Hi, small drone builders and survey firms keep asking for a complete lift unit they can order from our catalogue: motor, speed controller and propeller together, ready on an arm tube. Four of them should carry a 10 kg aircraft, so each holds up 2.5 kg in hover and gives 68 N at full throttle in short bursts. Supply is a 12-cell lithium pack, 50.4 V when full. Full throttle may draw 1,130 W, and the rotor needs 2.1 N m for a moment during quick corrections. Start with the counter-clockwise version, 5,000 a year. It's a mid-priced product, so watch the cost, but not at the expense of reliability.

Our frames take a carbon tube of 25 mm outside and 22 mm inside, with the rotor axis 404 mm from its free end. Some customers have 30 mm tube, and the same unit should go on that too. They must be able to set the rotor level when they fit it. At the free end we need an XT60 plug and a four-pole JST GH plug that pull out at least 50 mm for connecting. Throttle comes as 1,000 to 2,000 microsecond pulses or over CAN.

The spinning propeller has to stay inside a 620 mm circle. For transport it folds by hand, without tools, into a case slot 130 mm wide and 90 mm high. Keep the whole thing under 800 g with the tube. It flies in rain and summer heat, under survey cameras that hate vibration. A broken blade should be a field job with a hex key, and the pilot wants a light at the outer end.

---

**What 1,130 W allows**

The propeller comes first, because thrust and supply power fix its size. The ideal power is T^1.5 / √(2ρA). A 610 mm disc has 0.292 m², so 68 N needs about 660 W ideally. I expect 1.85 N m at 4,890 rpm, which is 946 W at the shaft, or 70% of ideal efficiency. A 457 mm propeller would be easier to pack, but at the same efficiency it needs about 1,265 W at the shaft and fails before any motor loss. At 560 mm the shaft needs 1,030 W; cold coils and bridge add about 73 W, iron and fan drag 90 W, and the 1,193 W in all miss the limit by 63 W. I take 610 mm, which leaves 5 mm all round inside the circle. Hover is then 25 N at about 2,970 rpm and 0.68 N m.

The motor drives the propeller directly, with no gears to grease or wear. An inner rotor in the same 71 mm envelope would have its air gap at about 20 mm radius. With the rotor outside, the gap lies at 31 mm, and torque grows with radius squared. The inner rotor would therefore need a 24 mm stack in place of 10 mm, and 14 mm more height breaks the 90 mm slot. So the rotor goes outside: 28 magnets in a steel ring around a 62 mm stator with 24 teeth, and an air gap of 0.4 mm.

I wind it for 170 rpm/V, which gives 60 / (2π × 170) = 0.056 N m/A. The propeller's 1.85 N m takes 33 A in the winding, or 36 A with drag. The controller's 40 A limit gives 2.25 N m, about 2.1 after iron and fan drag. The field alternates at 14 × 4,890 / 60 = 1,140 Hz, so the laminations are 0.2 mm thick to hold down eddy loss. At 33 A the coils, two phases at a time, lose about 64 W cold, against roughly 9 W in hover. Eighteen ribs under the rotor lid pump air in under the collar and out through vents in the rim.

Two sealed 688 bearings sit in the motor base, their centres 16 mm apart. Thrust pulls the rotor upward. It passes through the shaft and a screwed collar to the lower inner ring, whose outer ring bears on a shoulder of the motor base. A wave spring under the upper outer ring preloads the pair with about 30 N in the same direction.

**A hub that gives, and blades that fold**

In forward flight the advancing blade lifts more. If each blade departs 10% from its 34 N, at 218 mm radius, a rigid hub passes 2 × 3.4 × 0.218 = 1.5 N m into the shaft. That is 93 N at each bearing, every turn, and the camera sees it. I let the hub rock 4 degrees each way on a pin. Two rubber blocks centre it, and the raised foot of the hub post stops it.

Each blade turns on a 7 mm steel sleeve. A blade weighs about 37 g with its centre 145 mm from the axis, so at the controller's 5,200 rpm limit it pulls 0.037 × 545² × 0.145 = 1.6 kN. A sleeve held only from below would bend at about 207 MPa, close to the yield of 303 stainless. A cap holds its upper end, which brings this down to about 112 MPa. The cap has 12.6 mm² at its waist and takes about half the pull, 63 MPa; the yoke beside the pivot sees about 30 MPa direct. Both are milled from 7075, since 5,000 small hubs don't justify forging dies.

A disc spring and acetal washers give the hinge about 0.2 N m of friction, so the blades stay where a hand puts them and swing out when the rotor spins. Flats on the root stop the fold at 94 degrees.

At 10,000 blades a year, moulding beats laying up carbon by hand. The blade is fibre-filled PA6 around a brass bush. Its eye has about 60 mm² beside the bush, so the mean stress is 27 MPa, and more at the bush's edge. The blade is coned upward so that its pull offsets bending by thrust, and its thickness is carried far out against twist and flutter.

**One casting for clamp, controller and motor**

A controller in the aircraft's body would send three motor leads down every arm and lose the propeller's wash. I put it in a bay under the motor, so only two supply leads and one signal lead run in the tube. The housing is die-cast A380. At this volume a die pays, and one casting joins the clamp, neck, bay and motor deck. It asks for 1.5 degrees of draft outside and 3 in the bay, with a slide for the clamp's bore. The bore, slit and deck are milled afterwards.

The clamp is bored 30.1 mm for the larger tube. A slit aluminium sleeve adapts it to 25 mm, which avoids a second casting. Four M3 screws at about 1 kN each press the halves together with 4 kN. With friction of 0.2 on both halves at 12.5 mm radius that holds 0.2 × 2 × 4,000 × 0.0125 = 20 N m. Thrust passes through the tube's axis, so the roll load is small: a hub tilted 4 degrees gives 4.7 N at 50.5 mm, or 0.24 N m. The slit ends in a 2 mm hole so that it doesn't crack on. At the tube's free end, 68 N × 404 mm is 27.5 N m, or 45 MPa in the tube.

The bridge has six 100 V transistors, about twice the full battery voltage. Two conduct at a time: 2 × 0.004 × 36² = 10 W. They press through a pad on a pedestal of the finned cover. Four 120 µF capacitors stand in a tub beside it. The board hangs on the housing, so the cover comes off with no lead attached. A lens in the cover's nose shows the lamp.

Three brass posts carry the winding's ends through silicone boots in the deck. The supply draws 1,130 / 44.4 = 25.5 A through 14 AWG leads, within the XT60's steady 30 A. Four loose turns of lead inside the tube let the plugs draw out 60 mm.

**Building and mending it**

The rotor is balanced and the motor completed by itself. It drops on the deck and is screwed from inside the bay. The board follows from below, the harness through the clamp's bore and the cover from below, then the hub post and propeller from above. The tube slides over the leads last; the user levels the motor and tightens the clamp crosswise. Two M4 screws release the cap and both blades. Blades are replaced in matched pairs.

**Against the brief**

- 2.5 kg hover and 68 N: to be tested.
- 1,130 W: missed on this estimate. The shaft takes 946 W. Drag of 0.15 N m loads the winding too, so coils at 120 °C lose 64 × (2.0 / 1.85)² × 1.39 = 104 W. With 87 W for bridge and drag that makes 1,137 W, 7 W too much, and coil links, switching and supply leads add to it. The stator stack must grow taller, to make the torque with less current; the case slot leaves 9.5 mm for it, but each millimetre weighs almost 20 g, so the 800 g limit allows only 2 or 3 mm. A milled pair must also be tested before the mould is cut.
- 2.1 N m for a moment: missed with warm magnets on the estimate above, which just reaches it with cold ones. Magnets lose about 0.1% per degree, so the taller stack is needed here too. The continuous rating is 0.7 N m, only just enough for the 0.68 N m of hover and not for sustained full thrust.
- 620 mm circle: met, about 610 mm.
- Case slot: met, about 110 of 130 mm wide folded with the blades along the arm, and 80.5 of 90 mm high. No tool is needed.
- 800 g: met. My budget was 620 g; the pieces add up to about 701 g and the leads in the tube to some 30 g. That makes 731 g and leaves 69 g for coil links, solder, small board parts and the taller stack, so the budget is missed and the limit kept.
- 25 and 30 mm tubes, 404 mm to the axis, levelling, both plugs: met. The clamp's 30.1 mm and the sleeve's 25.06 mm take the tubes, 355.5 mm of tube and 48.5 mm beyond it make 404, and the housing turns on the tube until clamped. Draw-out is 60 mm, where 50 is asked.
- 12-cell supply: met; the capacitors are rated at 63 V and the transistors at 100 V, against 50.4 V from a full pack. Surges at plug-in are still to be measured.
- Counter-clockwise: met, by the way the blades' leading edges face.
- Pulse and CAN throttle: provided for, to be tested.
- Rain: gasket, grommet, deck seal and a lip over the upper bearing are there; to be tested.
- Summer heat: to be tested. Hot, damp nylon is softer, and I expect little flutter margin at 6,000 rpm. The controller's limit is therefore 5,200 rpm, 6% above the speed that full thrust needs. A spin test of the first mouldings, hot, damp and run well past it, decides whether the blades may fly, since the limit can go no lower; if they fail, they need a stiffer plastic.
- Vibration: to be tested.
- Blade change with a hex key: met with a 3 mm key, though the two screws need fresh thread locker, so spare blades must come with precoated screws. Lamp: lens and light pipe are there; how brightly it shows is to be tested.
- 5,000 a year: the processes suit it. Cost: not costed; I need the buyer's target price and quotes for the parts.
- Reliability: not shown; fatigue of blade eye and hub, and bearing life, must be worked out before release.

Two more weak spots stay open. There is no fuse and no sensor in the winding, so protection rests on the 40 A limit and the processor. Neither can break the current if the bridge fails short, and the leads could catch fire; lift units still fly without a fuse, since one that blows in flight drops the aircraft. The buyer must be asked whether the aircraft can fuse each arm, sized to blow only on a short. And changing a motor means taking out the board first; whether that suits the workshops is also a question for the buyer.

design.py (build123d, millimetres) builds the pieces and their assembly, and ends with product, the parts list, where each made piece names the folder of its shop programs. Its other words: bodies: what moves as one, the first standing still; joins: how the copies of a body hold; joints: a tree, each at 0 in the pose drawn; holds_by: the pair that keeps a setting, or hand, or load; stops: copies that meet at the end of a range; cables: drawn only; order: each copy with the way it comes from, and how far; show: about six seconds of the product at work; stands: false if it is held, hung or bolted down; mounted: what a wall, door or bench holds; bends: pressed aside as the other moves; part_of: the larger machine; in_place: wound, tied or threaded where it sits; carries: the load of its use; yearly: how many are made in a year; spec: the ratings, loads, sizes and flows of such a product; drives: what moves each axis; tools: tool points with their payload. Part 1 of 2:

FILE: design.py
"""Drone arm propulsion module: arm tube, clamp housing with speed controller, outer-rotor motor and folding propeller on a rocking hub."""
import functools
import math

from build123d import *


FOOT = (Align.CENTER, Align.CENTER, Align.MIN)
HEAD = (Align.CENTER, Align.CENTER, Align.MAX)
DRAFT, CORE_DRAFT, CAST_FILLET = 1.5, 3, 0.6  # die castings: draft outside and inside, inside corners

ROTOR_TURN, FOLDED = 14, (92.5, 92.8)

# Arm tube and clamp. Heights named _Z stand above the underside of the unit.
TUBE_D, TUBE_Z, TUBE_END = 25, 18, -404
TUBE_BORE = 22
CLAMP_D, CLAMP_MOUTH, CLAMP_END, CLAMP_RUN_OUT = 36, -80, -45.5, (3, 0.9)  # the barrel runs out into the neck: length, fall
CLAMP_BORE, BORE_END, CLAMP_LEAD = 30.1, -47, 0.5  # takes a 30 mm arm tube, or a 25 mm one in a reducing sleeve
REDUCER_LIP, REDUCER_SLIT = 1.5, 2
SLIT, SLIT_END = 1, -44.5
SLIT_RELIEF = 2  # a drilled end keeps the slit from cracking on
LUG_XS, LUG_REACH, LUG_WEB, LUG_HALF, LUG_W, LUG_EDGE, LUG_BLEND = (-70.5, -56), 23.5, 19.5, 7.7, 10.4, 0.8, 2
CLAMP_SCREW_Y, CLAMP_SCREW_SEAT, CLAMP_SPOT_D = 18.7, TUBE_Z + 5.3, 6
CLAMP_SCREWS = [(x, side * CLAMP_SCREW_Y) for side in (-1, 1) for x in LUG_XS]
FLUTES, FLUTE_X, FLUTE_R = ((2.2, 6.2), (8.8, 12.6)), (-76, -51.5), 16.9

# Housing
COLLAR_R, COLLAR_Z = 35.2, 35.5
NECK_ROWS = [(-51, 17.5, 2.05), (-47, 17.7, 2.1), (-42, 18.8, 2.2), (-37, 22, 2.45), (-32, 24.1, 2.9), (-27, 25.5, 3.4), (-22, 26.4, 3.8)]  # x, half width, fullness
NECK_HIGH, NECK_LOW, NECK_BELLY = 17.3, 17.5, -38.5
SKIRT_Y, SKIRT_SLOPE, SKIRT_X, SKIRT_END_SLOPE, SKIRT_START = 16.2, 0.82, 31, 1.3, -44
RIM_Z, WALL_Y, WALL_END, WALL_CORNER, WALL_SWELL = 11.5, 22, 32, (27, 14), (23.3, -14, -5)
RIB_X, RIB_W, RIB_Y = 17.8, 7.6, 25
SLAT_X, SLAT_W, SLAT_H = 7, 1.6, 0.6
BAY_X, BAY_Y, BAY_CORNER, BAY_R, BAY_Z = (-35, 29), 19, (25.2, 12.6), 7, 28.5
BAY_BULGE, REBATE, EAR_R, COVER_PLAY = 4.3, 1.8, 2.75, 0.15
COVER_SCREWS = [(i * RIB_X, j * 20.5) for i in (-1, 1) for j in (-1, 1)]
COVER_TAP, COVER_DRILL = 5, 6.5
GASKET_W, GASKET_T, GASKET_SEAT = 1.6, 1.5, 1.15
CUP_R, CUP_SLOPE, DECK_Z, SEAT_D, SEAT_STOCK = 31.8, (28.2, 34.2), 31, 56, 0.5  # the slope runs from that radius up to that height
INLET_X, INLET_Y, INLET_W, INLET_L = 6.3, 26.4, 3.8, 10.2  # cooling air enters under the collar
RIB_CORE_D, RIB_CORE_Z = 5.8, 23.5  # cores over the cover screws keep the walls even
CORE_D, CORE_END, CORE_TAPER = 29.4, -40.3, 1.7
PORT_Z, PORT_L, PORT_W, PORT_CORNER, PORT_FLANGE = 19.6, 22.6, 6.2, 2, 0.8  # cable port in the bulkhead
GROMMET_L, GROMMET_HEAD, GROMMET_LIP, GROMMET_SQUEEZE, GROMMET_GRIP = 5.7, 1.5, 0.7, 0.15, 0.2
PILOT_D, MOTOR_PCD = 20, 30  # motor foot: 4 x M4 on a 30 mm circle
BOSS_D, BOARD_TAP, BOARD_DRILL = 5.4, 5.2, 6.2  # bosses under the deck carry the board

# Cover and lamp
COVER_Z, COVER_T = 13.7, 2
SPIGOT_H, SPIGOT_W = 1.5, 1.3
FIN_T, FIN_START, FIN_DRAFT = 2, -34, 2
FINS = [(0, 0, 23), (5, 0, 6), (10, 1, 23), (15, 6, 23)]  # y, the height of its edge and the x of its end
NOSE_X, NOSE_Y, NOSE_Z, WING_X, WING_Y, WING_Z = (21.5, 32.8), 6.5, 2.5, (27, 29.5), 12, 5.5
WELL_X, WELL_Y, WELL_Z = (23.6, 27.6), 3.6, 5.2
LENS_Z, LENS_D, LENS_T = 9.3, 8, 2.2
PIPE_D, PIPE_L = 4.5, 8.6
TUB_GAP, TUB_Z, PEDESTAL_WALL = 1.1, 6, 2.2  # the tub takes the capacitors, the pedestal cools the transistors

# Speed controller
BOARD_Z, BOARD_T, BOARD_GAP, BOARD_END = 22, 1.6, 0.9, -32.4
BOARD_TOP = BOARD_Z + BOARD_T
BOARD_SCREWS = [(x, side * y) for x, y in ((-27.5, 14.6), (4.8, 15.2)) for side in (-1, 1)]
FET_XS, FET_YS, FET_SIZE = (8, 15.3), (-6, 0, 6), (6, 5.2, 1)
CAPACITOR_XS, CAPACITOR_Y, CAPACITOR_D, CAPACITOR_H = (-12.3, -1.2), 6.8, 10, 12.5
CAPACITORS = [(x, side * CAPACITOR_Y) for x in CAPACITOR_XS for side in (-1, 1)]
PAD_T, PAD_SQUEEZE, PAD_CORNER = 1.5, 0.4, 2
FET_PAD, FET_PAD_X, FET_PAD_Z = (12.6, 17.4), 11.9, BOARD_Z - FET_SIZE[2] - PAD_T + PAD_SQUEEZE
CAPACITOR_PAD = (CAPACITOR_XS[1] - CAPACITOR_XS[0] + CAPACITOR_D, 2 * CAPACITOR_Y + CAPACITOR_D)
CAPACITOR_PAD_X, CAPACITOR_PAD_Z = sum(CAPACITOR_XS) / 2, BOARD_Z - CAPACITOR_H - PAD_T + PAD_SQUEEZE
TERMINAL_X, TERMINAL_YS = -21.4, (-0.6, -7.9)  # plus, minus
TERMINALS = [(TERMINAL_X, y) for y in TERMINAL_YS]
TERMINAL_D, TERMINAL_H, TERMINAL_SPIGOT, SOLDER_GAP = 6, 3.6, 4.6, 0.2
RING_LUG_W, RING_LUG_T, RING_LUG_L, RING_LUG_BARREL = 5.5, 0.8, 9.8, (4, 2.4, 4.8)  # the barrel: outside, bore, length
SIGNAL_AT, SIGNAL_SIZE, SIGNAL_PLUG_W, SIGNAL_PLUG_L = (-24.5, 7.7), (4.2, 8.3, 4.3), 6.3, 2.8  # mouth of the JST GH socket
LAMP_AT = (25.6, -1.4)
POWER_LEAD_D, SIGNAL_LEAD_D = 3.5, 2.8
SLACK_X, SLACK_R, SLACK_PITCH, SLACK_TURNS = -105, 7, 50, 4  # loose turns in the tube let the plugs draw out by 60 mm
PHASE_R, PHASE_TURNS = 24, (-30, 11, 30)  # unevenly spaced, so that the motor goes on one way only
PHASE_BUSH_H, PHASE_BUSH_PROUD = 1.6, 0.3
PHASE_POST_D, PHASE_POST_Z, PHASE_POST_H, PHASE_POST_TAP, PHASE_POST_CUP = 4.5, BOARD_TOP + PHASE_BUSH_PROUD, 7.3, 5.3, (2, 1.5)  # the cup: bore, depth
PHASE_HOLE, BOOT_D, BOOT_FLANGE_D, BOOT_L, POTTING_H = 6.5, 6.9, 7.8, 3.5, 1.2  # boots squeezed by 17 % round the phase posts
CARRIER_D, CARRIER_BAR, CARRIER_T, CARRIER_GRIP = 7.2, 3.6, 2.5, 0.04
SEAL_T, SEAL_SEAT = 1.3, 1  # ring squeezed by 23 % under the motor base

# Stator, 24 slots
TEETH, STATOR_D, STATOR_BORE, YOKE_R, TOOTH_W, SHOE_X, SLOT_MOUTH = 24, 62, 38, 21.6, 3.2, 29.8, 2
SHEET, SHEETS, STACK_Z = 0.2, 50, 37.5
STACK_H = SHEET * SHEETS
KEY_D, KEY_L, COAT = 2, STACK_H, 0.25
WIRE_D, TURNS, WIRE_PITCH, COIL_X, COIL_TAIL = 1.1, 6, 1.15, 22.6, 2
COIL_Y = (TOOTH_W + WIRE_D) / 2 + COAT
SLEEVED_D = 1.5  # the wire in its glass-fibre sleeve
STATOR_TURN = 19

# Motor base, bearings and shaft
BEARING_D, BEARING_BORE, BEARING_W, BEARING_RACE = 16, 8, 5, 10.6  # 688-2RS
BEARING_SEAT = BEARING_D + 0.02  # the lower outer ring is bonded with retaining compound; the upper one slides, greased
WAVE_SPRING = (15.7, 12, 1)  # outside, bore, fitted height; 0.25 thick and 1.4 free, it preloads the pair with 30 N the way that the thrust acts
BASE_LOW, BASE_TOP, BASE_TUBE_D, BASE_WAIST_D = 29, 50, 23.6, 11.4
BASE_FOOT_D, BASE_SHOULDER_D, BASE_TAP, BASE_DRILL = 37, 39.6, 9, 10.5
BASE_POCKET_RS, BASE_POCKET_H, BASE_POCKET_CORNER, BASE_RIB = (11, 17), 14.5, 2.6, 8
SPACER_D, SHIM_D, SHIM_T, RETAINER_T = 10.4, 10, 0.2, 2.8
SUNK_HEAD_D = 8.96  # ISO 10642 M4
SHAFT_HEAD_D, SHAFT_HEAD, SHAFT_PRESS, SHAFT_SHORT, SHAFT_LEAD, SHAFT_TAP, SHAFT_DRILL = 10, 1, 0.03, 0.6, 0.5, 9, 11

# Rotor
ROTOR_D, LID_Z, LID_T, LID_BOSS_D, LID_BOSS = 71, 56, 1.2, 24, 1
RING_Z, RING_H = 36, 14
RING_BORE, RING_PRESS, LID_SPIGOT, LID_RIM_R = 68, 0.09, 2, 33
VENTS, VENT_H, VENT_CUTTER, VENT_PATH_R, VENT_SWING = 18, 4, 10, 37.1, 1.8
FAN_RIB_T, FAN_RIB_H, FAN_CORNER = 1.2, 2.6, 1.5
LID_HUB_D, LID_HUB_Z, LID_LIP_R, LID_LIP_Z = 27.6, 51, 12.4, 49  # the lip keeps rain off the upper bearing
MAGNETS, MAGNET_T, MAGNET_H, MAGNET_ARC, GLUE = 28, 2.55, 11, 10.5, 0.05
COMB_H, COMB_PLAY = 2, 0.15  # teeth on the lid's spigot space the magnets; play in degrees
PUTTY_T, PUTTY_H, PUTTY_ARC = 2, 3, 2
PROP_PCD, PROP_HOLE = 18, 3.2  # propeller seat: 2 x M3 tapped in the lid, on an 18 mm circle

# Rocking hub; its x runs along the bar
SEAT_Z = LID_Z + LID_BOSS
PIVOT_Z, TEETER = 68.5, 4
YOKE_Z, YOKE_TOP, YOKE_W, YOKE_L, YOKE_ARM_Z, YOKE_BOSS_Z = 61.8, 73, 13.6, 47, 64.4, 64.7
POST_W, POST_LUG_L, POST_TOP_Z, POST_FLOOR, POST_STOP_X, POST_RECESS = 6, 10, 73.5, 2, 10.5, SHAFT_HEAD + 0.1
POST_STOP_Z = PIVOT_Z - (PIVOT_Z - YOKE_Z) / math.cos(math.radians(TEETER)) - POST_STOP_X * math.tan(math.radians(TEETER))
CHEEK_L, CHEEK_W, CHEEK_Z, CORNER = 26, 12, 63.8, 1.5
POCKET_L, POCKET_W = 26, POST_W + 0.3
PIVOT_FLANGE_D, PIVOT_FLANGE = 8.2, 0.8
PIVOT_D, PIVOT_BUSH_D, PIVOT_BUSH_BORE, PIVOT_BUSH_L, PIVOT_PLAY = 4.5, 7, 6, 3, 0.05
PIVOT_SLEEVE_L = PIVOT_BUSH_L + 2 * PIVOT_PLAY
PIVOT_L = POST_W + 2 * (PIVOT_SLEEVE_L + PIVOT_FLANGE) - 0.6  # short, so that its screws clamp the sleeves to the post
DAMPER_X, DAMPER_Z, DAMPER_PIN_D, DAMPER_PIN_L = PROP_PCD / 2, 69.4, 3, 14
DAMPER_W, DAMPER_L, DAMPER_PRELOAD, DAMPER_PIN_HOLE, HUB_SCREW_HEAD = 6.2, 5.2, 0.8, 2.98, 3
HINGE_X, WASHER_D, WASHER_T = 33.5, 14, 0.5
SLEEVE_D, SLEEVE_PRESS, SLEEVE_FLANGE, CAP_SEAT, HINGE_HOLE = 7, 0.04, (9.5, 1), 2, 4.2  # the flange: diameter, thickness
DISC_SPRING = (14, 7.2, 0.35, 0.6)  # DIN 2093 C 14: outside, bore, thickness, fitted height; 0.8 free, it presses with 100 N for 0.2 N m of friction
CAP_T, CAP_LEDGE, CAP_EDGE = 3.5, 1.2, 0.25
CAP_OUTLINE = [(6.5, 6.9, 2), (10, 8.4, 2), (34, 8.4, 6), (42, 5, 3)]  # a quarter: x, y, corner radius
CAP_RIDGE = [(6.5, 5.7, 2), (10, 7.1, 2), (25, 7.1, 6), (39.6, 4, 2)]
CAP_SLOT, CAP_POCKET, CAP_POCKET_X, CAP_FLOOR = (30, 8.6, 4), (11.2, 10, 3), 22.1, 0.8

# Blade: x from the hinge to the tip, y toward the leading edge, z from the middle of the root
ROOT_T = YOKE_TOP - YOKE_BOSS_Z - 2 * WASHER_T - DISC_SPRING[3]
BLADE_Z = YOKE_BOSS_Z + WASHER_T + ROOT_T / 2
ROOT_R, ROOT_DRAFT, FOLD = 9.3, 0.6, 94
STOP_FLAT = (2.4, 5.4)  # from and to, across the end of the yoke's block: flats on the root take the end of the fold
EAR_START, EAR, EAR_T, EAR_CONE = (12, 7.4), (31, 3.3), 4.8, 2.4  # the ear rises with the blade, in degrees
BLADE_BUSH_D, BLADE_BUSH_GROOVE = 9, (0.2, 1.5)  # moulded in; the groove: depth, width
CAMBER, TRAILING_EDGE = 0.035, 0.8
BLADE_ROWS = [  # x, leading edge y and z, trailing edge y and z, thickness; coned upward, so that the pull offsets the bending by thrust
    (0, 7.6, 0.2, -30.5, -1.1, 2.6), (7, 9.3, 0.4, -30.5, -1.2, 2.7), (14, 11.6, 0.9, -30.5, -3.2, 3), (22, 12.8, 1.5, -30.6, -5.9, 3.3), (31, 13.8, 2.1, -30.8, -7.7, 3.5),
    (41, 14.5, 2.9, -30.8, -7.9, 3.7), (57, 15.4, 3.8, -31.4, -7.4, 3.9), (77, 15.9, 4.7, -31.8, -6.8, 4.1), (98, 15.8, 5.4, -30, -5.1, 4), (123, 15.7, 6.1, -27.7, -3.1, 3.8),
    (150, 15.4, 6.5, -24.8, -1.1, 3.5), (177, 14.8, 6.9, -22, 0.5, 3), (202, 14.3, 7, -19.4, 2, 2.6), (223, 13.7, 6.9, -17.1, 2.7, 2.3), (239, 13.5, 6.6, -15.5, 3.2, 2.1),
    (252, 13.3, 6.5, -14.2, 3.5, 1.9), (263, 13.1, 7.3, -12.9, 4.6, 1.6), (273, 12.9, 9.7, -11.5, 7.3, 1.5)]  # the thickness is carried far out, so that the blade holds its pitch and does not flutter
BLADE_NOTCH = [(-2, -7, 0), (7, -9.3, 0), (26.8, -16.2, 6), (34.8, -32, 0)]
BLADE_TIP = [(256.3, 14.7, 0), (269.4, 7.2, 3), (271.6, -2.2, 20), (269, -13, 0)]

CLEAR = {2.5: 2.7, 3: 3.4, 4: 4.5}  # clearance holes
TAP_DRILL = {2.5: 2.05, 3: 2.5, 4: 3.3}


def polar(r, angle):
    return r * math.cos(math.radians(angle)), r * math.sin(math.radians(angle))


MOTOR_SCREWS = [polar(MOTOR_PCD / 2, 45 + 90 * k) for k in range(4)]
PROP_SCREWS = [(side * PROP_PCD / 2, 0) for side in (-1, 1)]
PHASES = [polar(PHASE_R, turn) for turn in PHASE_TURNS]


def rounded(corners):
    """A polygon from (x, y, corner radius)."""
    if sum(a[0] * b[1] - b[0] * a[1] for a, b in zip(corners, corners[1:] + corners[:1])) < 0:
        corners = corners[::-1]
    with BuildSketch() as plan:
        Polygon(*[c[:2] for c in corners], align=None)
        for x, y, radius in corners:
            if radius:
                fillet(plan.vertices().sort_by_distance((x, y, 0))[0], radius)
    return plan.sketch


def both_sides(half):
    return half + [(x, -y, r) for x, y, r in reversed(half)]


def four_sides(quarter):
    return both_sides([(-x, y, r) for x, y, r in reversed(quarter)] + quarter)


def turned(profile):
    """A round piece from its half section, (radius, z)."""
    with BuildPart() as piece:
        with BuildSketch(Plane.XZ):
            Polygon(*profile, align=None)
        revolve(axis=Axis.Z)
    return piece.part


def ring(outside, bore, length, lead=0, mouth=0):
    """A bush standing on z = 0, with a lead-in on both outer edges and at both mouths."""
    with BuildPart() as piece:
        Cylinder(outside / 2, length, align=FOOT)
        if lead:
            chamfer(piece.edges().filter_by(GeomType.CIRCLE), lead)
        Hole(bore / 2)
        if mouth:
            chamfer(piece.edges().filter_by(GeomType.CIRCLE).group_by(SortBy.RADIUS)[0], mouth)
    return piece.part


def segment(back, thickness, height, arc):
    """A piece of a ring, standing on z = 0 about the x axis."""
    with BuildPart() as piece:
        with BuildSketch(Plane.XZ.rotated((0, 0, -arc / 2))):
            with Locations((back, 0)):
                Rectangle(thickness, height, align=(Align.MAX, Align.MIN))
        revolve(axis=Axis.Z, revolution_arc=arc)
    return piece.part


# Housing

MOUTH = Plane.YZ.offset(CLAMP_MOUTH).shift_origin((CLAMP_MOUTH, 0, TUBE_Z))


def bay_plan(grow=0, bulges=True):
    """The controller bay seen from above, grown outward."""
    with BuildSketch() as plan:
        add(rounded(both_sides([(BAY_X[0], BAY_Y, BAY_R), (BAY_CORNER[0], BAY_Y, 3), (BAY_X[1], BAY_CORNER[1], 3)])))
        if bulges:
            with Locations(*COVER_SCREWS):
                Circle(BAY_BULGE, mode=Mode.SUBTRACT)
            fillet([v for v in plan.vertices() if any(abs(math.dist((v.X, v.Y), c) - BAY_BULGE) < 0.01 for c in COVER_SCREWS) and abs(v.Y) > BAY_Y - 0.01], 1.6)
        if grow:
            offset(amount=grow)
    return plan.sketch


def cover_plan(play):
    """The cover's outline; with no play, the rebate that takes it."""
    with BuildSketch() as plan:
        add(bay_plan(REBATE - play, bulges=False))
        with Locations(*COVER_SCREWS):
            Circle(EAR_R - play)
        reach = NOSE_X[1] + (0 if play else 1)
        add(rounded(both_sides([(NOSE_X[0], NOSE_Y + COVER_PLAY - play, 0), (reach, NOSE_Y + COVER_PLAY - play, 1.5 if play else 0)])))
    return plan.sketch


def neck_section(x, half, fullness):
    """Both halves lean in from the parting line."""
    edges = []
    for high, power in ((NECK_HIGH, fullness), (-NECK_LOW, min(fullness, 2.6))):
        lean = abs(high) * math.tan(math.radians(DRAFT))
        points = []
        for k in range(13):
            c, s = polar(1, 15 * k)
            r = (abs(c) ** power + abs(s) ** power) ** (-1 / power)
            points.append((x, (half - lean * r * s) * r * c, TUBE_Z + high * r * s))
        edges.append(Edge.make_spline(points, [Vector(0, -lean, way * high).normalized() for way in (1, -1)]))
    return Face(Wire(edges))


@functools.cache
def under_collar():
    """The room under the sloping underside of the collar, outside the bay's ribbed walls."""
    swell_y, swell_from, swell_to = WALL_SWELL
    far = 50
    with BuildPart() as room:
        with BuildSketch(Plane.YZ.offset(SKIRT_START - 5)):
            high = TUBE_Z + (far - SKIRT_Y) * SKIRT_SLOPE
            Polygon((-far, 0), (far, 0), (far, high), (SKIRT_Y, TUBE_Z), (-SKIRT_Y, TUBE_Z), (-far, high), align=None)
        extrude(amount=far - SKIRT_START + 5)
        with BuildSketch(Plane.XZ):
            Polygon((SKIRT_X, 0), (far, 0), (far, TUBE_Z + (far - SKIRT_X) * SKIRT_END_SLOPE), (SKIRT_X, TUBE_Z), align=None)
        extrude(amount=far, both=True)
        with BuildSketch(Plane.XZ):
            Polygon((SKIRT_START - 9, -1), (SKIRT_START - 3, -1), (SKIRT_START + 2, far), (SKIRT_START - 9, far), align=None)
        extrude(amount=far + 1, both=True, mode=Mode.SUBTRACT)
        side = [(SKIRT_START - 12, swell_y), (-RIB_X - RIB_W / 2, swell_y), (-RIB_X - RIB_W / 2 + 0.8, RIB_Y), (-RIB_X + RIB_W / 2 - 0.8, RIB_Y), (swell_from, swell_y), (swell_to, WALL_Y),
                (SLAT_X - SLAT_W, WALL_Y), (SLAT_X - SLAT_W / 2, WALL_Y + SLAT_H), (SLAT_X + SLAT_W / 2, WALL_Y + SLAT_H), (SLAT_X + SLAT_W, WALL_Y),
                (RIB_X - RIB_W / 2, WALL_Y), (RIB_X - RIB_W / 2 + 0.8, RIB_Y), (RIB_X + RIB_W / 2 - 0.8, RIB_Y), (RIB_X + RIB_W / 2, WALL_Y), (WALL_CORNER[0], WALL_Y), (WALL_END, WALL_CORNER[1])]
        for z in (-1, far):
            grow = (z - RIM_Z) * math.tan(math.radians(DRAFT))
            with BuildSketch(Plane.XY.offset(z)):
                Polygon(*[(x, y) for x, y in side][::-1], *[(x, -y) for x, y in side], align=None)
                offset(amount=grow, kind=Kind.INTERSECTION)
        loft(ruled=True, mode=Mode.SUBTRACT)
    return room.part


@functools.cache
def bay_room():
    """The bay with its gasket seat, the rebate for the cover and the bosses for the board."""
    with BuildPart() as room:
        extrude(Pos(0, 0, RIM_Z - 1) * cover_plan(0), COVER_Z - RIM_Z + 1)
        extrude(Pos(0, 0, COVER_Z) * bay_plan(GASKET_W), GASKET_SEAT)
        extrude(Pos(0, 0, COVER_Z + GASKET_SEAT) * bay_plan(), BAY_Z - COVER_Z - GASKET_SEAT)
        draft([f for f in room.faces().filter_by_position(Axis.Z, COVER_Z + GASKET_SEAT + 1, BAY_Z - 1)], Plane.XY.offset(COVER_Z + GASKET_SEAT), CORE_DRAFT)
        fillet(room.faces().sort_by(Axis.Z)[-1].edges(), CAST_FILLET)
        with BuildSketch(Plane.XY.offset(BOARD_TOP)):
            with Locations(*[(x, y + math.copysign(BOSS_D / 2, y)) for x, y in BOARD_SCREWS]):
                SlotCenterToCenter(BOSS_D, BOSS_D, rotation=90)
        extrude(amount=BAY_Z - BOARD_TOP + 1, taper=-CORE_DRAFT, mode=Mode.SUBTRACT)
    return room.part


def port_plan(grow=0):
    with BuildSketch() as plan:
        RectangleRounded(PORT_L + 2 * grow, PORT_W + 2 * grow, PORT_CORNER + grow)
    return plan.sketch


@functools.cache
def neck_room():
    """The cored bore of clamp and neck, and the cable port beyond it."""
    length = CORE_END - CLAMP_MOUTH
    with BuildPart() as room:
        with Locations(MOUTH):
            Cone(CORE_D / 2, CORE_D / 2 - length * math.tan(math.radians(CORE_TAPER)), length, align=FOOT)
        fillet(room.faces().sort_by(Axis.X)[-1].edges(), 0.8)
        extrude(Plane.YZ.offset(CORE_END).shift_origin((CORE_END, 0, PORT_Z)) * port_plan(), BAY_X[0] - CORE_END + 2, taper=CORE_DRAFT)
    return room.part


def clamp_barrel():
    """Two lugs on each side, blended into a fluted barrel with a flat along its top."""
    a, b = LUG_XS
    lugs = rounded(both_sides([(a - LUG_W / 2, LUG_REACH, 2.6), (a + LUG_W / 2 - 0.8, LUG_REACH, 2.2), (a + LUG_W / 2 + 0.4, LUG_WEB, 1),
                               (b - LUG_W / 2 - 0.4, LUG_WEB, 1), (b - LUG_W / 2 + 0.8, LUG_REACH, 2.2), (b + LUG_W / 2, LUG_REACH, 2.6)]))
    with BuildPart() as barrel:
        extrude(Pos(0, 0, TUBE_Z) * lugs, LUG_HALF, both=True, taper=DRAFT)
        fillet(barrel.faces().filter_by(Axis.Z).edges(), LUG_EDGE)
        with Locations(MOUTH):
            Cylinder(CLAMP_D / 2, CLAMP_END - CLAMP_MOUTH, align=FOOT)
        middles = {edge: edge.center() for edge in barrel.edges().filter_by_position(Axis.X, CLAMP_MOUTH + 1, CLAMP_END - 1)}
        fillet([edge for edge, at in middles.items() if abs(math.hypot(at.Y, at.Z - TUBE_Z) - CLAMP_D / 2) < 0.1 and abs(at.Y) > CLAMP_D / 4], LUG_BLEND)
        chamfer(barrel.faces().sort_by(Axis.X)[0].edges(), 0.8)
        end = barrel.faces().sort_by(Axis.X)[-1]
        chamfer(end.edges(), *CLAMP_RUN_OUT[::-1], reference=end)
        with Locations((CLAMP_MOUTH, 0, COLLAR_Z)):
            Box(CLAMP_END - CLAMP_MOUTH, CLAMP_D, 1, align=(Align.MIN, Align.CENTER, Align.MIN), mode=Mode.SUBTRACT)
        with BuildSketch(Plane.YZ.offset(FLUTE_X[0])):
            for near, far in FLUTES:
                with Locations(*[(side * (near + far) / 2, TUBE_Z) for side in (-1, 1)]):
                    Rectangle(far - near, CLAMP_D + 2)
            with Locations((0, TUBE_Z)):
                Circle(FLUTE_R, mode=Mode.SUBTRACT)
        extrude(amount=FLUTE_X[1] - FLUTE_X[0], mode=Mode.SUBTRACT)
    return barrel.part


@functools.cache
def housing_casting():
    with BuildPart() as casting:
        # Collar under the motor, and the neck that flares into it
        with Locations((0, 0, COLLAR_Z)):
            Cone(COLLAR_R + (COLLAR_Z - RIM_Z) * math.tan(math.radians(DRAFT)), COLLAR_R, COLLAR_Z - RIM_Z, align=HEAD)
        loft([neck_section(*row) for row in NECK_ROWS])
        add(under_collar(), mode=Mode.SUBTRACT)
        with BuildSketch(Plane.XZ):
            Polygon((NECK_BELLY - 1.5, -1), (0, -1), (0, RIM_Z), (NECK_BELLY, RIM_Z), align=None)
        extrude(amount=COLLAR_R, both=True, mode=Mode.SUBTRACT)
        add(clamp_barrel())
        # Motor cup with its air inlets
        floor = DECK_Z + SEAT_STOCK
        add(turned([(0, floor), (CUP_SLOPE[0], floor), (CUP_R - 0.2, CUP_SLOPE[1]), (CUP_R, COLLAR_Z), (0, COLLAR_Z)]), mode=Mode.SUBTRACT)
        with BuildSketch(Plane.XY.offset(CUP_SLOPE[1])):
            with GridLocations(2 * INLET_X, 2 * INLET_Y, 2, 2):
                SlotOverall(INLET_L, INLET_W)
        extrude(amount=TUBE_Z + 5 - CUP_SLOPE[1], taper=CORE_DRAFT, mode=Mode.SUBTRACT)
        depth = CUP_SLOPE[1] - RIB_CORE_Z
        with Locations(*[(x, y, RIB_CORE_Z) for x, y in COVER_SCREWS]):
            Cone(RIB_CORE_D / 2 - depth * math.tan(math.radians(CORE_DRAFT)), RIB_CORE_D / 2, depth, align=FOOT, mode=Mode.SUBTRACT)
        add(bay_room(), mode=Mode.SUBTRACT)
        add(neck_room(), mode=Mode.SUBTRACT)
    return casting.part


def make_housing():
    with BuildPart() as housing:
        add(housing_casting())
        # Clamp: bore, slit and screws
        with Locations(MOUTH):
            Cylinder(CLAMP_BORE / 2, BORE_END - CLAMP_MOUTH, align=FOOT, mode=Mode.SUBTRACT)
            Cone(CLAMP_BORE / 2 + CLAMP_LEAD, CLAMP_BORE / 2, CLAMP_LEAD, align=FOOT, mode=Mode.SUBTRACT)
            Box(2 * LUG_REACH + 2, SLIT, SLIT_END - CLAMP_MOUTH, align=FOOT, mode=Mode.SUBTRACT)
        with Locations(Plane.XZ.shift_origin((SLIT_END, 0, TUBE_Z))):
            Cylinder(SLIT_RELIEF / 2, 2 * LUG_REACH, mode=Mode.SUBTRACT)
        with Locations(*[(x, y, CLAMP_SCREW_SEAT) for x, y in CLAMP_SCREWS]):
            Cylinder(CLAMP_SPOT_D / 2, CLAMP_D / 2, align=FOOT, mode=Mode.SUBTRACT)
            Cylinder(CLEAR[3] / 2, CLAMP_SCREW_SEAT - TUBE_Z, align=HEAD, mode=Mode.SUBTRACT)
            Cylinder(3 / 2, CLAMP_SCREW_SEAT, align=HEAD, mode=Mode.SUBTRACT)
        # Deck: motor seat, pilot, screw holes and the holes for the phase posts
        with Locations((0, 0, DECK_Z)):
            Cylinder(SEAT_D / 2, SEAT_STOCK, align=FOOT, mode=Mode.SUBTRACT)
        with BuildSketch(Plane.XY.offset(DECK_Z)):
            Circle(PILOT_D / 2)
            with Locations(*MOTOR_SCREWS):
                Circle(CLEAR[4] / 2)
            with Locations(*PHASES):
                Circle(PHASE_HOLE / 2)
        extrude(amount=BAY_Z - DECK_Z - 1, mode=Mode.SUBTRACT)
        for places, z, tapped, drilled in ((COVER_SCREWS, COVER_Z, COVER_TAP, COVER_DRILL), (BOARD_SCREWS, BOARD_TOP, BOARD_TAP, BOARD_DRILL)):
            with Locations(*[(x, y, z) for x, y in places]):
                Cylinder(2.5 / 2, tapped, align=FOOT, mode=Mode.SUBTRACT)
                Cylinder(TAP_DRILL[2.5] / 2, drilled, align=FOOT, mode=Mode.SUBTRACT)
    return housing.part


def tub_plan(grow):
    with BuildSketch() as plan:
        with Locations((CAPACITOR_PAD_X, 0)):
            RectangleRounded(CAPACITOR_PAD[0] + 2 * grow, CAPACITOR_PAD[1] + 2 * grow, PAD_CORNER + grow)
    return plan.sketch


def tub_room():
    """The hollow of the tub, with the taper that leads the capacitors in."""
    with BuildPart() as room:
        extrude(Pos(0, 0, CAPACITOR_PAD_Z) * tub_plan(TUB_GAP - 0.3), FET_PAD_Z - CAPACITOR_PAD_Z + 1, taper=-CORE_DRAFT)
        fillet(room.faces().sort_by(Axis.Z)[0].edges(), CAST_FILLET)
    return room.part


def pedestal_cores():
    """Two pockets hollow the pedestal from outside, on each side of the middle fin."""
    under, inner = COVER_Z - COVER_T, FIN_T / 2 + CAST_FILLET + 0.1
    width = FET_PAD[1] / 2 - PEDESTAL_WALL + 0.8 - inner
    with BuildPart() as cores:
        with BuildSketch(Plane.XY.offset(under)):
            with Locations(*[(FET_PAD_X + 0.5, side * (inner + width / 2)) for side in (-1, 1)]):
                RectangleRounded(FET_PAD[0] - 2 * PEDESTAL_WALL + 0.6, width, 1.5)
        extrude(amount=FET_PAD_Z - PEDESTAL_WALL - under, taper=CORE_DRAFT + 1)
        fillet(cores.edges().group_by(Axis.Z)[-1], CAST_FILLET)
    return cores.part


@functools.cache
def cover_casting():
    under = COVER_Z - COVER_T
    with BuildPart() as casting:
        extrude(Pos(0, 0, COVER_Z) * cover_plan(COVER_PLAY), -COVER_T)
        with BuildSketch(Plane.XY.offset(COVER_Z)):
            add(bay_plan(-0.25))
            add(bay_plan(-0.25 - SPIGOT_W), mode=Mode.SUBTRACT)
        extrude(amount=SPIGOT_H)
        # Pedestal under the transistors
        with BuildSketch(Plane.XY.offset(FET_PAD_Z)):
            with Locations((FET_PAD_X, 0)):
                RectangleRounded(*FET_PAD, PAD_CORNER)
        extrude(amount=COVER_Z - FET_PAD_Z, taper=-CORE_DRAFT)
        # Cooling fins in the propeller's wash, and the tub for the capacitors
        for y, edge, end in FINS:
            with BuildSketch(Plane.XY.offset(under)):
                with Locations(*{((FIN_START + end) / 2, side * y) for side in (-1, 1)}):
                    SlotOverall(end - FIN_START, FIN_T)
            extrude(amount=edge - under, taper=FIN_DRAFT)
        plate = casting.faces().filter_by_position(Axis.Z, under - 0.01, under + 0.01).sort_by(SortBy.AREA)[-1]
        fillet([e for root in plate.inner_wires() for e in root.edges()], CAST_FILLET)
        extrude(Pos(0, 0, under) * tub_plan(TUB_GAP + COVER_T), TUB_Z - under, taper=FIN_DRAFT)
        add(tub_room(), mode=Mode.SUBTRACT)
        add(pedestal_cores(), mode=Mode.SUBTRACT)
        # Nose with the lamp well
        extrude(Pos(0, 0, under) * rounded(both_sides([(NOSE_X[0], NOSE_Y, 1.5), (NOSE_X[1], NOSE_Y, 1.5)])), NOSE_Z - under, taper=DRAFT)
        with BuildSketch(Plane.XY.offset(under)):
            with Locations((sum(WING_X) / 2, 0)):
                SlotOverall(2 * WING_Y, WING_X[1] - WING_X[0], rotation=90)
        extrude(amount=WING_Z - under, taper=FIN_DRAFT)
        with BuildSketch(Plane.XY.offset(COVER_Z + SPIGOT_H)):
            with Locations((sum(WELL_X) / 2, 0)):
                RectangleRounded(WELL_X[1] - WELL_X[0], 2 * WELL_Y, 1.2)
        extrude(amount=WELL_Z - COVER_Z - SPIGOT_H, taper=CORE_DRAFT, mode=Mode.SUBTRACT)
    return casting.part


LENS = Pos(NOSE_X[1] - (COVER_Z - COVER_T - LENS_Z) * math.tan(math.radians(DRAFT)), 0, LENS_Z) * Rot(0, DRAFT, 0) * Plane.YZ.location


def make_cover():
    with BuildPart() as cover:
        add(cover_casting())
        with Locations(*COVER_SCREWS):
            Cylinder(CLEAR[2.5] / 2, 2 * COVER_Z, align=FOOT, mode=Mode.SUBTRACT)
        with Locations(LENS):
            Cylinder(PIPE_D / 2, 2 * (NOSE_X[1] - WELL_X[1] + 1.3), mode=Mode.SUBTRACT)
    return cover.part


def make_gasket():
    with BuildPart() as gasket:
        with BuildSketch():
            add(bay_plan(GASKET_W - 0.2))
            add(bay_plan(0.25), mode=Mode.SUBTRACT)
        extrude(amount=GASKET_T)
    return gasket.part


def make_lens():
    """Lamp lens on a light pipe, whose sloping end turns the light of the lamp outward."""
    with BuildPart() as lens:
        Cylinder(LENS_D / 2, LENS_T, align=FOOT)
        fillet(lens.edges().sort_by(Axis.Z)[-1], 1.2)
        Cone(PIPE_D / 2 - 0.12, PIPE_D / 2 - 0.03, PIPE_L, align=HEAD)
        split(bisect_by=Plane((0, 0, PIPE_D / 2 - 0.8 - PIPE_L), z_dir=(0, 1, 1)))
    return lens.part


def make_grommet():
    """Part of the harness: it seals the port and grips the leads, and the lip of its head snaps in behind the bay's wall."""
    narrowing = GROMMET_L * math.tan(math.radians(CORE_DRAFT))
    with BuildPart() as grommet:
        extrude(port_plan(GROMMET_SQUEEZE), GROMMET_L, taper=CORE_DRAFT)
        extrude(port_plan(PORT_FLANGE), -PORT_FLANGE)
        extrude(Pos(0, 0, GROMMET_L) * port_plan(GROMMET_LIP - narrowing), GROMMET_HEAD, taper=30)
        with Locations(*[(y, 0) for y in TERMINAL_YS]):
            Hole((POWER_LEAD_D - GROMMET_GRIP) / 2)
        with Locations((SIGNAL_AT[1], 0)):
            Hole((SIGNAL_LEAD_D - GROMMET_GRIP) / 2)
    return grommet.part


def reducer_profile():
    """From the clamp's mouth; the lip at the far end stops the tube."""
    length, r, bore = BORE_END - CLAMP_MOUTH, CLAMP_BORE / 2 - 0.02, TUBE_D / 2 + 0.03
    return [(bore + 0.5, 0), (r, 0), (r, length - 0.5), (r - 0.5, length), (TUBE_BORE / 2, length), (TUBE_BORE / 2, length - REDUCER_LIP), (bore, length - REDUCER_LIP), (bore, 0.5)]


def make_reducer():
    with BuildPart() as reducer:
        add(turned(reducer_profile()))
        Box(CLAMP_BORE, REDUCER_SLIT, BORE_END - CLAMP_MOUTH, align=(Align.MIN, Align.CENTER, Align.MIN), mode=Mode.SUBTRACT)
    return reducer.part


def make_tube():
    return ring(TUBE_D, TUBE_BORE, BORE_END - REDUCER_LIP - TUBE_END, 0.3)


# Speed controller


def board_plan():
    with BuildSketch() as plan:
        add(bay_plan(-BOARD_GAP))
        split(bisect_by=Plane.YZ.offset(BOARD_END))
    return plan.sketch


def make_board():
    with BuildPart() as board:
        with BuildSketch():
            add(board_plan())
            with Locations(*BOARD_SCREWS):
                Circle(CLEAR[2.5] / 2, mode=Mode.SUBTRACT)
            with Locations(*TERMINALS, *PHASES):
                Circle((TERMINAL_SPIGOT + SOLDER_GAP) / 2, mode=Mode.SUBTRACT)
        extrude(amount=BOARD_T)
    return board.part


def gap_pad(size):
    with BuildPart() as pad:
        with BuildSketch():
            RectangleRounded(*size, PAD_CORNER)
        extrude(amount=PAD_T)
    return pad.part


def make_thermal_pad():
    return gap_pad(FET_PAD)


def make_capacitor_pad():
    """Beds the cans in the tub: it takes their heat to the fins and keeps them from shaking."""
    return gap_pad(CAPACITOR_PAD)


def make_transistor():
    with BuildPart() as transistor:
        Box(*FET_SIZE, align=HEAD)
    return transistor.part


def make_capacitor():
    with BuildPart() as capacitor:
        Cylinder(CAPACITOR_D / 2, CAPACITOR_H, align=FOOT)
        fillet(capacitor.edges().sort_by(Axis.Z)[-1], 0.6)
        Box(CAPACITOR_D + 0.3, CAPACITOR_D + 0.3, 1.5, align=FOOT)
    return capacitor.part


def socket(size, mouth, depth):
    """A keyed socket whose mouth, at x = 0, looks toward -x."""
    length, width, height = size
    with BuildPart() as piece:
        Box(length, width, height, align=(Align.MIN, Align.CENTER, Align.MIN))
        extrude(Plane.YZ.shift_origin((0, 0, height / 2)) * keyed(mouth, height - 1.2), depth, mode=Mode.SUBTRACT)
    return piece.part


def keyed(width, height):
    return rounded([(-width / 2, -height / 2, height / 3), (width / 2, -height / 2, 0), (width / 2, height / 2, 0), (-width / 2, height / 2, height / 3)])


def plug(height, mouth, depth, width, length):
    """The plug for that socket, with a grip of that width and length."""
    middle = Plane.YZ.shift_origin((0, 0, height / 2))
    with BuildPart() as piece:
        extrude(middle * keyed(mouth + 0.04, height - 1.16), depth - 0.1)
        extrude(middle * keyed(width, height - 0.2), -length)
    return piece.part


def solder_bush(height, spigot, bore):
    """Its flange lies under the board, at z = 0, and its spigot stands in a plated hole."""
    return turned([(bore / 2, -height), (TERMINAL_D / 2, -height), (TERMINAL_D / 2, 0), (TERMINAL_SPIGOT / 2, 0), (TERMINAL_SPIGOT / 2, spigot), (bore / 2, spigot)])


def make_supply_terminal():
    return solder_bush(TERMINAL_H, BOARD_T, 3)


def make_phase_bush():
    """Stands proud of the board, so that its screw clamps metal only."""
    return solder_bush(PHASE_BUSH_H, BOARD_T + PHASE_BUSH_PROUD, CLEAR[3])


def make_supply_lug():
    """A crimped ring lug; z = 0 is the face under the screw's head."""
    outside, bore, length = RING_LUG_BARREL
    with BuildPart() as lug:
        with BuildSketch():
            Circle(RING_LUG_W / 2)
            Rectangle(RING_LUG_L - length + 1, bore, align=(Align.MAX, Align.CENTER))
            Circle(PROP_HOLE / 2, mode=Mode.SUBTRACT)
        extrude(amount=RING_LUG_T)
        with BuildSketch(Plane.YZ.offset(-RING_LUG_L)):
            with Locations((0, outside / 2)):
                Circle(outside / 2)
                Circle(bore / 2, mode=Mode.SUBTRACT)
        extrude(amount=length)
    return lug.part


def make_signal_socket():
    return socket(SIGNAL_SIZE, SIGNAL_PLUG_W - 0.1, 3)


def make_signal_plug():
    return plug(SIGNAL_SIZE[2], SIGNAL_PLUG_W - 0.1, 3, SIGNAL_PLUG_W, SIGNAL_PLUG_L)


ARM_POWER_SIZE, ARM_POWER_PIN, ARM_SIGNAL_SIZE = (16, 15.6, 8.2), 3.5, (5.7, SIGNAL_PLUG_W, 4.2)  # XT60 and JST GH plugs to the aircraft


def make_arm_power_plug():
    length, width, height = ARM_POWER_SIZE
    with BuildPart() as piece:
        with BuildSketch(Plane.YZ):
            RectangleRounded(width, height, 1.5)
        extrude(amount=-length)
        extrude(Plane.YZ.offset(-length) * keyed(width - 1.6, height - 1.6), length / 2, mode=Mode.SUBTRACT)
        with Locations(*[Plane.YZ.offset(-length / 2).shift_origin((-length / 2, y, 0)) for y in (-3.6, 3.6)]):
            Cylinder(ARM_POWER_PIN / 2, length / 2 - 1, align=HEAD)
    return piece.part


def make_arm_signal_plug():
    length, width, height = ARM_SIGNAL_SIZE
    with BuildPart() as piece:
        with BuildSketch(Plane.YZ):
            RectangleRounded(width, height, 0.5)
        extrude(amount=-length)
    return piece.part


CARRIER_Z = DECK_Z - BOOT_L - CARRIER_T


def make_phase_post():
    """A hexagon with a thread below, a round neck for the boot, and a solder cup above."""
    cup, depth = PHASE_POST_CUP
    with BuildPart() as post:
        Cylinder(PHASE_POST_D / 2, PHASE_POST_H, align=FOOT)
        with BuildSketch():
            RegularPolygon(PHASE_POST_D / 2, 6, major_radius=False)
        extrude(amount=DECK_Z - BOOT_L - PHASE_POST_Z)
        Cylinder(3 / 2, PHASE_POST_TAP, align=FOOT, mode=Mode.SUBTRACT)
        with Locations((0, 0, PHASE_POST_H)):
            Hole(cup / 2, depth)
    return post.part


def make_post_carrier():
    """Keeps the three phase posts in their places, and from turning with their screws."""
    with BuildPart() as carrier:
        with BuildSketch():
            with Locations(*PHASES):
                Circle(CARRIER_D / 2)
            for a, b in zip(PHASES, PHASES[1:]):
                SlotCenterPoint(((a[0] + b[0]) / 2, (a[1] + b[1]) / 2), b, CARRIER_BAR)
            with Locations(*PHASES):
                RegularPolygon((PHASE_POST_D - CARRIER_GRIP) / 2, 6, major_radius=False, mode=Mode.SUBTRACT)
        extrude(amount=CARRIER_T)
        chamfer([edge for mouth in carrier.faces().sort_by(Axis.Z)[-1].inner_wires() for edge in mouth.edges()], 0.4)
    return carrier.part


def make_deck_seal():
    """A ring under the motor base keeps rain out of the bay; its three boots seal the phase posts in the deck and insulate them from it."""
    bore, r, flange, under = PHASE_POST_D / 2, BOOT_D / 2, BOOT_FLANGE_D / 2, BAY_Z - DECK_Z
    boot = turned([(bore, -BOOT_L), (PHASE_HOLE / 2 - 0.4, -BOOT_L), (r, under), (r, 0), (flange, 0), (flange, SEAL_SEAT), (bore, SEAL_SEAT)])
    with BuildPart() as seal:
        add(ring(BASE_SHOULDER_D, BASE_FOOT_D + 0.2, SEAL_T))
        with Locations(*[Rot(0, 0, turn) * Pos(BASE_SHOULDER_D / 2 - 0.5, 0) for turn in PHASE_TURNS]):
            Box(2, 3, SEAL_SEAT, align=(Align.MIN, Align.CENTER, Align.MIN))
        with Locations(*PHASES):
            add(boot)
    return seal.part


def make_potting():
    """Fills the boot over the soldered post and rises round the lead's sleeve, so that no bare metal is left and rain runs off."""
    r, lead, brim = PHASE_POST_D / 2, SLEEVED_D / 2, DECK_Z + SEAL_SEAT - PHASE_POST_Z - PHASE_POST_H
    return turned([(lead, 0), (r, 0), (r, brim), (lead + 0.3, brim + POTTING_H), (lead, brim + POTTING_H)])


# Stator


def slot_plan(coat=0):
    """The slot between the tooth on the x axis and the next one."""
    pitch, side = 360 / TEETH, TOOTH_W / 2 + coat
    lip = STATOR_D / 2 * math.sin(math.radians(pitch / 2)) - SLOT_MOUTH / 2
    flank = [(math.sqrt((YOKE_R + coat) ** 2 - side**2), side), (SHOE_X - coat, side), (SHOE_X - coat, lip + coat), (STATOR_D / 2 + 1, lip + coat)]
    c, s = polar(1, pitch)
    return flank + [(x * c + y * s, x * s - y * c) for x, y in reversed(flank)]


def stator_plan(coat=0):
    with BuildSketch() as plan:
        Circle(STATOR_D / 2)
        with PolarLocations(0, TEETH):
            Polygon(*slot_plan(coat), align=None, mode=Mode.SUBTRACT)
    return plan.sketch


def make_lamination():
    with BuildPart() as lamination:
        with BuildSketch():
            add(stator_plan())
            Circle(STATOR_BORE / 2, mode=Mode.SUBTRACT)
            with Locations((STATOR_BORE / 2, 0)):
                Circle(KEY_D / 2, mode=Mode.SUBTRACT)
        extrude(amount=SHEET)
    return lamination.part


def make_insulation():
    """The epoxy coat in the slots and over both ends of the stack."""
    with BuildPart() as coat:
        with BuildSketch(Plane.XY.offset(-COAT)):
            add(stator_plan(COAT))
            Circle(YOKE_R - 1, mode=Mode.SUBTRACT)
        extrude(amount=STACK_H + 2 * COAT)
        extrude(stator_plan(), STACK_H, mode=Mode.SUBTRACT)
    return coat.part


COIL_LEGS = [(COIL_X + k * WIRE_PITCH / 2, COIL_Y if k % 2 else -COIL_Y) for k in range(2 * TURNS)]


def make_coil():
    """Six turns round one tooth; both ends point down."""
    bend = math.dist(*COIL_LEGS[:2]) / 2
    with BuildPart() as coil:
        with BuildLine() as path:
            for k, (x, y) in enumerate(COIL_LEGS):
                Line((x, y, -COIL_TAIL if k in (0, 2 * TURNS - 1) else 0), (x, y, STACK_H))
            for k, (a, b) in enumerate(zip(COIL_LEGS, COIL_LEGS[1:])):
                z, crown = (0, -bend) if k % 2 else (STACK_H, STACK_H + bend)
                ThreePointArc((*a, z), ((a[0] + b[0]) / 2, 0, crown), (*b, z))
        with BuildSketch(Plane.XY.offset(-COIL_TAIL)):
            with Locations(COIL_LEGS[0]):
                Circle(WIRE_D / 2)
        sweep(path=path.wire())
    return coil.part


WAVE_SPRING_Z = BASE_TOP - BEARING_W - WAVE_SPRING[2]

def base_profile():
    """Half section of the motor base, from the face that stands on the deck."""
    pilot, seat, bore, waist, tube = PILOT_D / 2 - 0.015, STATOR_BORE / 2 - 0.02, BEARING_SEAT / 2, BASE_WAIST_D / 2, BASE_TUBE_D / 2
    rebate, top, c = DECK_Z + SEAL_SEAT, STACK_Z + STACK_H, 0.3
    points = [(bore + c, BASE_LOW), (pilot - c, BASE_LOW), (pilot, BASE_LOW + c), (pilot, DECK_Z), (BASE_FOOT_D / 2, DECK_Z), (BASE_FOOT_D / 2, rebate), (BASE_SHOULDER_D / 2, rebate),
              (BASE_SHOULDER_D / 2, STACK_Z), (seat, STACK_Z), (seat, top - c), (seat - c, top), (tube, top), (tube, BASE_TOP - c), (tube - c, BASE_TOP), (bore + c, BASE_TOP), (bore, BASE_TOP - c),
              (bore, WAVE_SPRING_Z), (waist, WAVE_SPRING_Z), (waist, BASE_LOW + BEARING_W), (bore, BASE_LOW + BEARING_W), (bore, BASE_LOW + c)]
    return [(r, z - DECK_Z) for r, z in points]


def base_pocket_plan():
    """The pocket between two of the ribs that take the motor screws."""
    with BuildSketch() as plan:
        Circle(BASE_POCKET_RS[1])
        Circle(BASE_POCKET_RS[0], mode=Mode.SUBTRACT)
        apex = BASE_RIB / math.sqrt(2)
        Polygon((apex, 0), (apex + STATOR_BORE, -STATOR_BORE), (apex + STATOR_BORE, STATOR_BORE), align=None, mode=Mode.INTERSECT)
        fillet(plan.vertices().filter_by(lambda corner: abs(corner.Y) > 1), BASE_POCKET_CORNER)
    return plan.sketch


def make_motor_base():
    """Closed above, so that rain neither stands in it nor runs through it."""
    pocket = base_pocket_plan()
    with BuildPart() as base:
        add(turned(base_profile()))
        with BuildSketch():
            with PolarLocations(0, len(MOTOR_SCREWS)):
                add(pocket)
        extrude(amount=BASE_POCKET_H, mode=Mode.SUBTRACT)
        with Locations(*MOTOR_SCREWS):
            Cylinder(4 / 2, BASE_TAP, align=FOOT, mode=Mode.SUBTRACT)
            Cylinder(TAP_DRILL[4] / 2, BASE_DRILL, align=FOOT, mode=Mode.SUBTRACT)
        with Locations((*polar(STATOR_BORE / 2, STATOR_TURN), STACK_Z + STACK_H - DECK_Z)):
            Cylinder(KEY_D / 2, KEY_L, align=HEAD, mode=Mode.SUBTRACT)
    return base.part


def make_bearing_inner():
    return ring(BEARING_RACE, BEARING_BORE, BEARING_W)


def make_bearing_outer():
    return ring(BEARING_D, BEARING_RACE + 0.4, BEARING_W, 0.3)


SPACER_L = BASE_TOP - BASE_LOW - 2 * BEARING_W
SPACER = (SPACER_D, BEARING_BORE + 0.1, SPACER_L, 0.2, 0.4)  # outside, bore, length, lead-in outside and inside


def make_spacer():
    return ring(*SPACER)


def make_wave_spring():
    return ring(*WAVE_SPRING)


def make_shim():
    return ring(SHIM_D, BEARING_BORE + 0.1, SHIM_T)


RETAINER = (SPACER_D, 4.3, RETAINER_T)  # outside, bore, length


def make_retaining_collar():
    """Bears with its face at z = 0 on the inner ring of the lower bearing, and carries the thrust."""
    outside, bore, length = RETAINER
    with BuildPart() as collar:
        Cylinder(outside / 2, length, align=FOOT)
        with Locations((0, 0, length)):
            CounterSinkHole(bore / 2, SUNK_HEAD_D / 2, counter_sink_angle=90)
    return collar.part


# Rotor

MAGNET_TOP = RING_Z + RING_H - LID_SPIGOT
SHAFT_L = SEAT_Z - BASE_LOW - SHAFT_SHORT
SHAFT_SEAT = SEAT_Z - BASE_TOP - SHIM_T - 0.5


def shaft_profile():
    """From the underside of its head, which centres the hub post."""
    r, seat, head, c = BEARING_BORE / 2, (BEARING_BORE + SHAFT_PRESS) / 2, SHAFT_HEAD_D / 2 - 0.015, 0.3
    return [(0, -SHAFT_L), (r - SHAFT_LEAD, -SHAFT_L), (r, SHAFT_LEAD - SHAFT_L), (r, -SHAFT_SEAT - c), (seat, -SHAFT_SEAT), (seat, 0), (head, 0), (head, SHAFT_HEAD - c), (head - c, SHAFT_HEAD), (0, SHAFT_HEAD)]


def make_shaft():
    with BuildPart() as shaft:
        add(turned(shaft_profile()))
        with Locations((0, 0, -SHAFT_L)):
            Cylinder(4 / 2, SHAFT_TAP, align=FOOT, mode=Mode.SUBTRACT)
            Cylinder(TAP_DRILL[4] / 2, SHAFT_DRILL, align=FOOT, mode=Mode.SUBTRACT)
    return shaft.part


def lid_profile():
    """Half section of the lid, from its top face."""
    r, spigot, bore, boss, c = ROTOR_D / 2, (RING_BORE + RING_PRESS) / 2, BEARING_BORE / 2, LID_BOSS_D / 2, 0.3
    shoulder = RING_Z + RING_H
    comb, low, ribs = spigot - 0.1, MAGNET_TOP - COMB_H, LID_Z - LID_T - FAN_RIB_H
    points = [(bore + c, SEAT_Z), (boss - c, SEAT_Z), (boss, SEAT_Z - c), (boss, LID_Z), (r - 0.5, LID_Z), (r, LID_Z - 0.5), (r, shoulder), (spigot, shoulder), (spigot, MAGNET_TOP + c), (comb, MAGNET_TOP), (comb, low),
              (LID_RIM_R, low), (LID_RIM_R, ribs), (LID_HUB_D / 2, ribs), (LID_HUB_D / 2, LID_LIP_Z), (LID_LIP_R, LID_LIP_Z), (LID_LIP_R, LID_HUB_Z), (SPACER_D / 2, LID_HUB_Z),
              (SPACER_D / 2, BASE_TOP + SHIM_T), (bore, BASE_TOP + SHIM_T), (bore, SEAT_Z - c)]
    return [(r, z - LID_Z) for r, z in points]


def fan_plan():
    """The pocket between two fan ribs."""
    with BuildSketch() as plan:
        Circle(LID_RIM_R)
        Circle(LID_HUB_D / 2 + 1.5, mode=Mode.SUBTRACT)
        apex = FAN_RIB_T / 2 / math.sin(math.pi / VENTS)
        x, y = polar(ROTOR_D, 180 / VENTS)
        Polygon((apex, 0), (apex + x, -y), (apex + x, y), align=None, mode=Mode.INTERSECT)
        fillet(plan.vertices(), FAN_CORNER)
    return plan.sketch


def vent_plan():
    with BuildSketch() as plan:
        with BuildLine(mode=Mode.PRIVATE) as path:
            CenterArc((0, 0), VENT_PATH_R, -VENT_SWING, 2 * VENT_SWING)
        SlotArc(path.wire(), VENT_CUTTER)
    return plan.sketch


def make_lid():
    with BuildPart() as lid:
        add(turned(lid_profile()))
        for plan, height in ((fan_plan(), FAN_RIB_H), (vent_plan(), VENT_H)):
            with BuildSketch(Plane.XY.offset(-LID_T)):
                with PolarLocations(0, VENTS):
                    add(plan)
            extrude(amount=-height, mode=Mode.SUBTRACT)
        notch = segment(RING_BORE / 2 + 1, RING_BORE / 2 - LID_RIM_R + 2, COMB_H, MAGNET_ARC + COMB_PLAY)
        with Locations((0, 0, MAGNET_TOP - COMB_H - LID_Z)):
            with PolarLocations(0, MAGNETS):
                add(notch, mode=Mode.SUBTRACT)
        with Locations(*PROP_SCREWS):
            Hole(3 / 2)
    return lid.part


def flux_ring_profile():
    r, bore, c = ROTOR_D / 2, RING_BORE / 2, 0.3
    return [(bore, 0), (r - c, 0), (r, c), (r, RING_H), (bore + c, RING_H), (bore, RING_H - c)]


def make_flux_ring():
    return turned(flux_ring_profile())


def make_magnet():
    return segment(RING_BORE / 2 - GLUE, MAGNET_T, MAGNET_H, MAGNET_ARC)


def make_putty():
    """A dab between two magnets, one at each end; the balancing machine gives its place and size, for 1 g mm at most."""
    return segment(RING_BORE / 2 - GLUE, PUTTY_T, PUTTY_H, PUTTY_ARC)


# Rocking hub


def post_plan():
    with BuildSketch() as plan:
        RectangleRounded(POST_LUG_L, POST_W, CORNER)
    return plan.sketch


def post_stop_plan():
    """The raised middle of the foot, notched for the screw heads; the yoke meets its ends."""
    with BuildSketch() as plan:
        Circle(LID_BOSS_D / 2)
        Rectangle(2 * POST_STOP_X, LID_BOSS_D + 1, mode=Mode.INTERSECT)
        with GridLocations(PROP_PCD + POST_W, 0, 2, 1):
            SlotCenterToCenter(POST_W, POST_W, mode=Mode.SUBTRACT)
    return plan.sketch


def make_hub_post():
    with BuildPart() as post:
        Cylinder(LID_BOSS_D / 2, POST_FLOOR, align=FOOT)
        extrude(post_stop_plan(), POST_STOP_Z - SEAT_Z)
        extrude(post_plan(), POST_TOP_Z - SEAT_Z)
        Cylinder(SHAFT_HEAD_D / 2, POST_RECESS, align=FOOT, mode=Mode.SUBTRACT)
        with Locations(*PROP_SCREWS):
            Hole(PROP_HOLE / 2)
        with Locations(Plane.XZ.shift_origin((0, 0, PIVOT_Z - SEAT_Z))):
            Hole(PIVOT_D / 2)
    return post.part


def yoke_plan():
    with BuildSketch() as plan:
        SlotCenterToCenter(2 * HINGE_X, YOKE_W)
    return plan.sketch


def yoke_block_plan(waisted):
    cheek = [(CHEEK_L / 2 - 1.5, CHEEK_W / 2, 3.2), (CHEEK_L / 2 + 0.5, YOKE_W / 2, 0)] if waisted else []
    return rounded(four_sides(cheek + [(YOKE_L / 2, YOKE_W / 2, CORNER)]))


def make_hub_yoke():
    with BuildPart() as yoke:
        extrude(yoke_plan(), YOKE_ARM_Z - YOKE_Z)
        with Locations((-HINGE_X, 0), (HINGE_X, 0)):
            Cylinder(YOKE_W / 2, YOKE_BOSS_Z - YOKE_Z, align=FOOT)
        extrude(yoke_block_plan(False), YOKE_TOP - YOKE_Z)
        # Sunk cheeks round the pivot, and the pocket for the post
        with BuildSketch(Plane.XY.offset(CHEEK_Z - YOKE_Z)):
            Rectangle(CHEEK_L + 1, YOKE_W + 2)
            add(yoke_block_plan(True), mode=Mode.SUBTRACT)
        extrude(amount=YOKE_TOP - CHEEK_Z, mode=Mode.SUBTRACT)
        with BuildSketch():
            RectangleRounded(POCKET_L, POCKET_W, CORNER)
        extrude(amount=YOKE_TOP - YOKE_Z, mode=Mode.SUBTRACT)
        with Locations(Plane.XZ.shift_origin((0, 0, PIVOT_Z - YOKE_Z))):
            Hole(PIVOT_BUSH_D / 2)
        with Locations(*[Plane.XZ.shift_origin((side * DAMPER_X, 0, DAMPER_Z - YOKE_Z)) for side in (-1, 1)]):
            Hole(DAMPER_PIN_HOLE / 2)
        with GridLocations(2 * HINGE_X, 0, 2, 1):
            Hole(SLEEVE_D / 2)
    return yoke.part


def make_hub_cap():
    with BuildPart() as cap:
        extrude(rounded(four_sides(CAP_OUTLINE)), CAP_LEDGE)
        extrude(rounded(four_sides(CAP_RIDGE)), CAP_T)
        with BuildSketch():
            RectangleRounded(*CAP_SLOT)
        extrude(amount=CAP_T, mode=Mode.SUBTRACT)
        with BuildSketch(Plane.XY.offset(CAP_FLOOR)):
            with GridLocations(2 * CAP_POCKET_X, 0, 2, 1):
                RectangleRounded(*CAP_POCKET)
        extrude(amount=CAP_T, mode=Mode.SUBTRACT)
        chamfer(cap.faces().sort_by(Axis.Z)[-1].edges(), CAP_EDGE)
        with GridLocations(2 * HINGE_X, 0, 2, 1):
            Hole(HINGE_HOLE / 2)
            Cylinder(SLEEVE_D / 2, CAP_SEAT, align=FOOT, mode=Mode.SUBTRACT)
    return cap.part
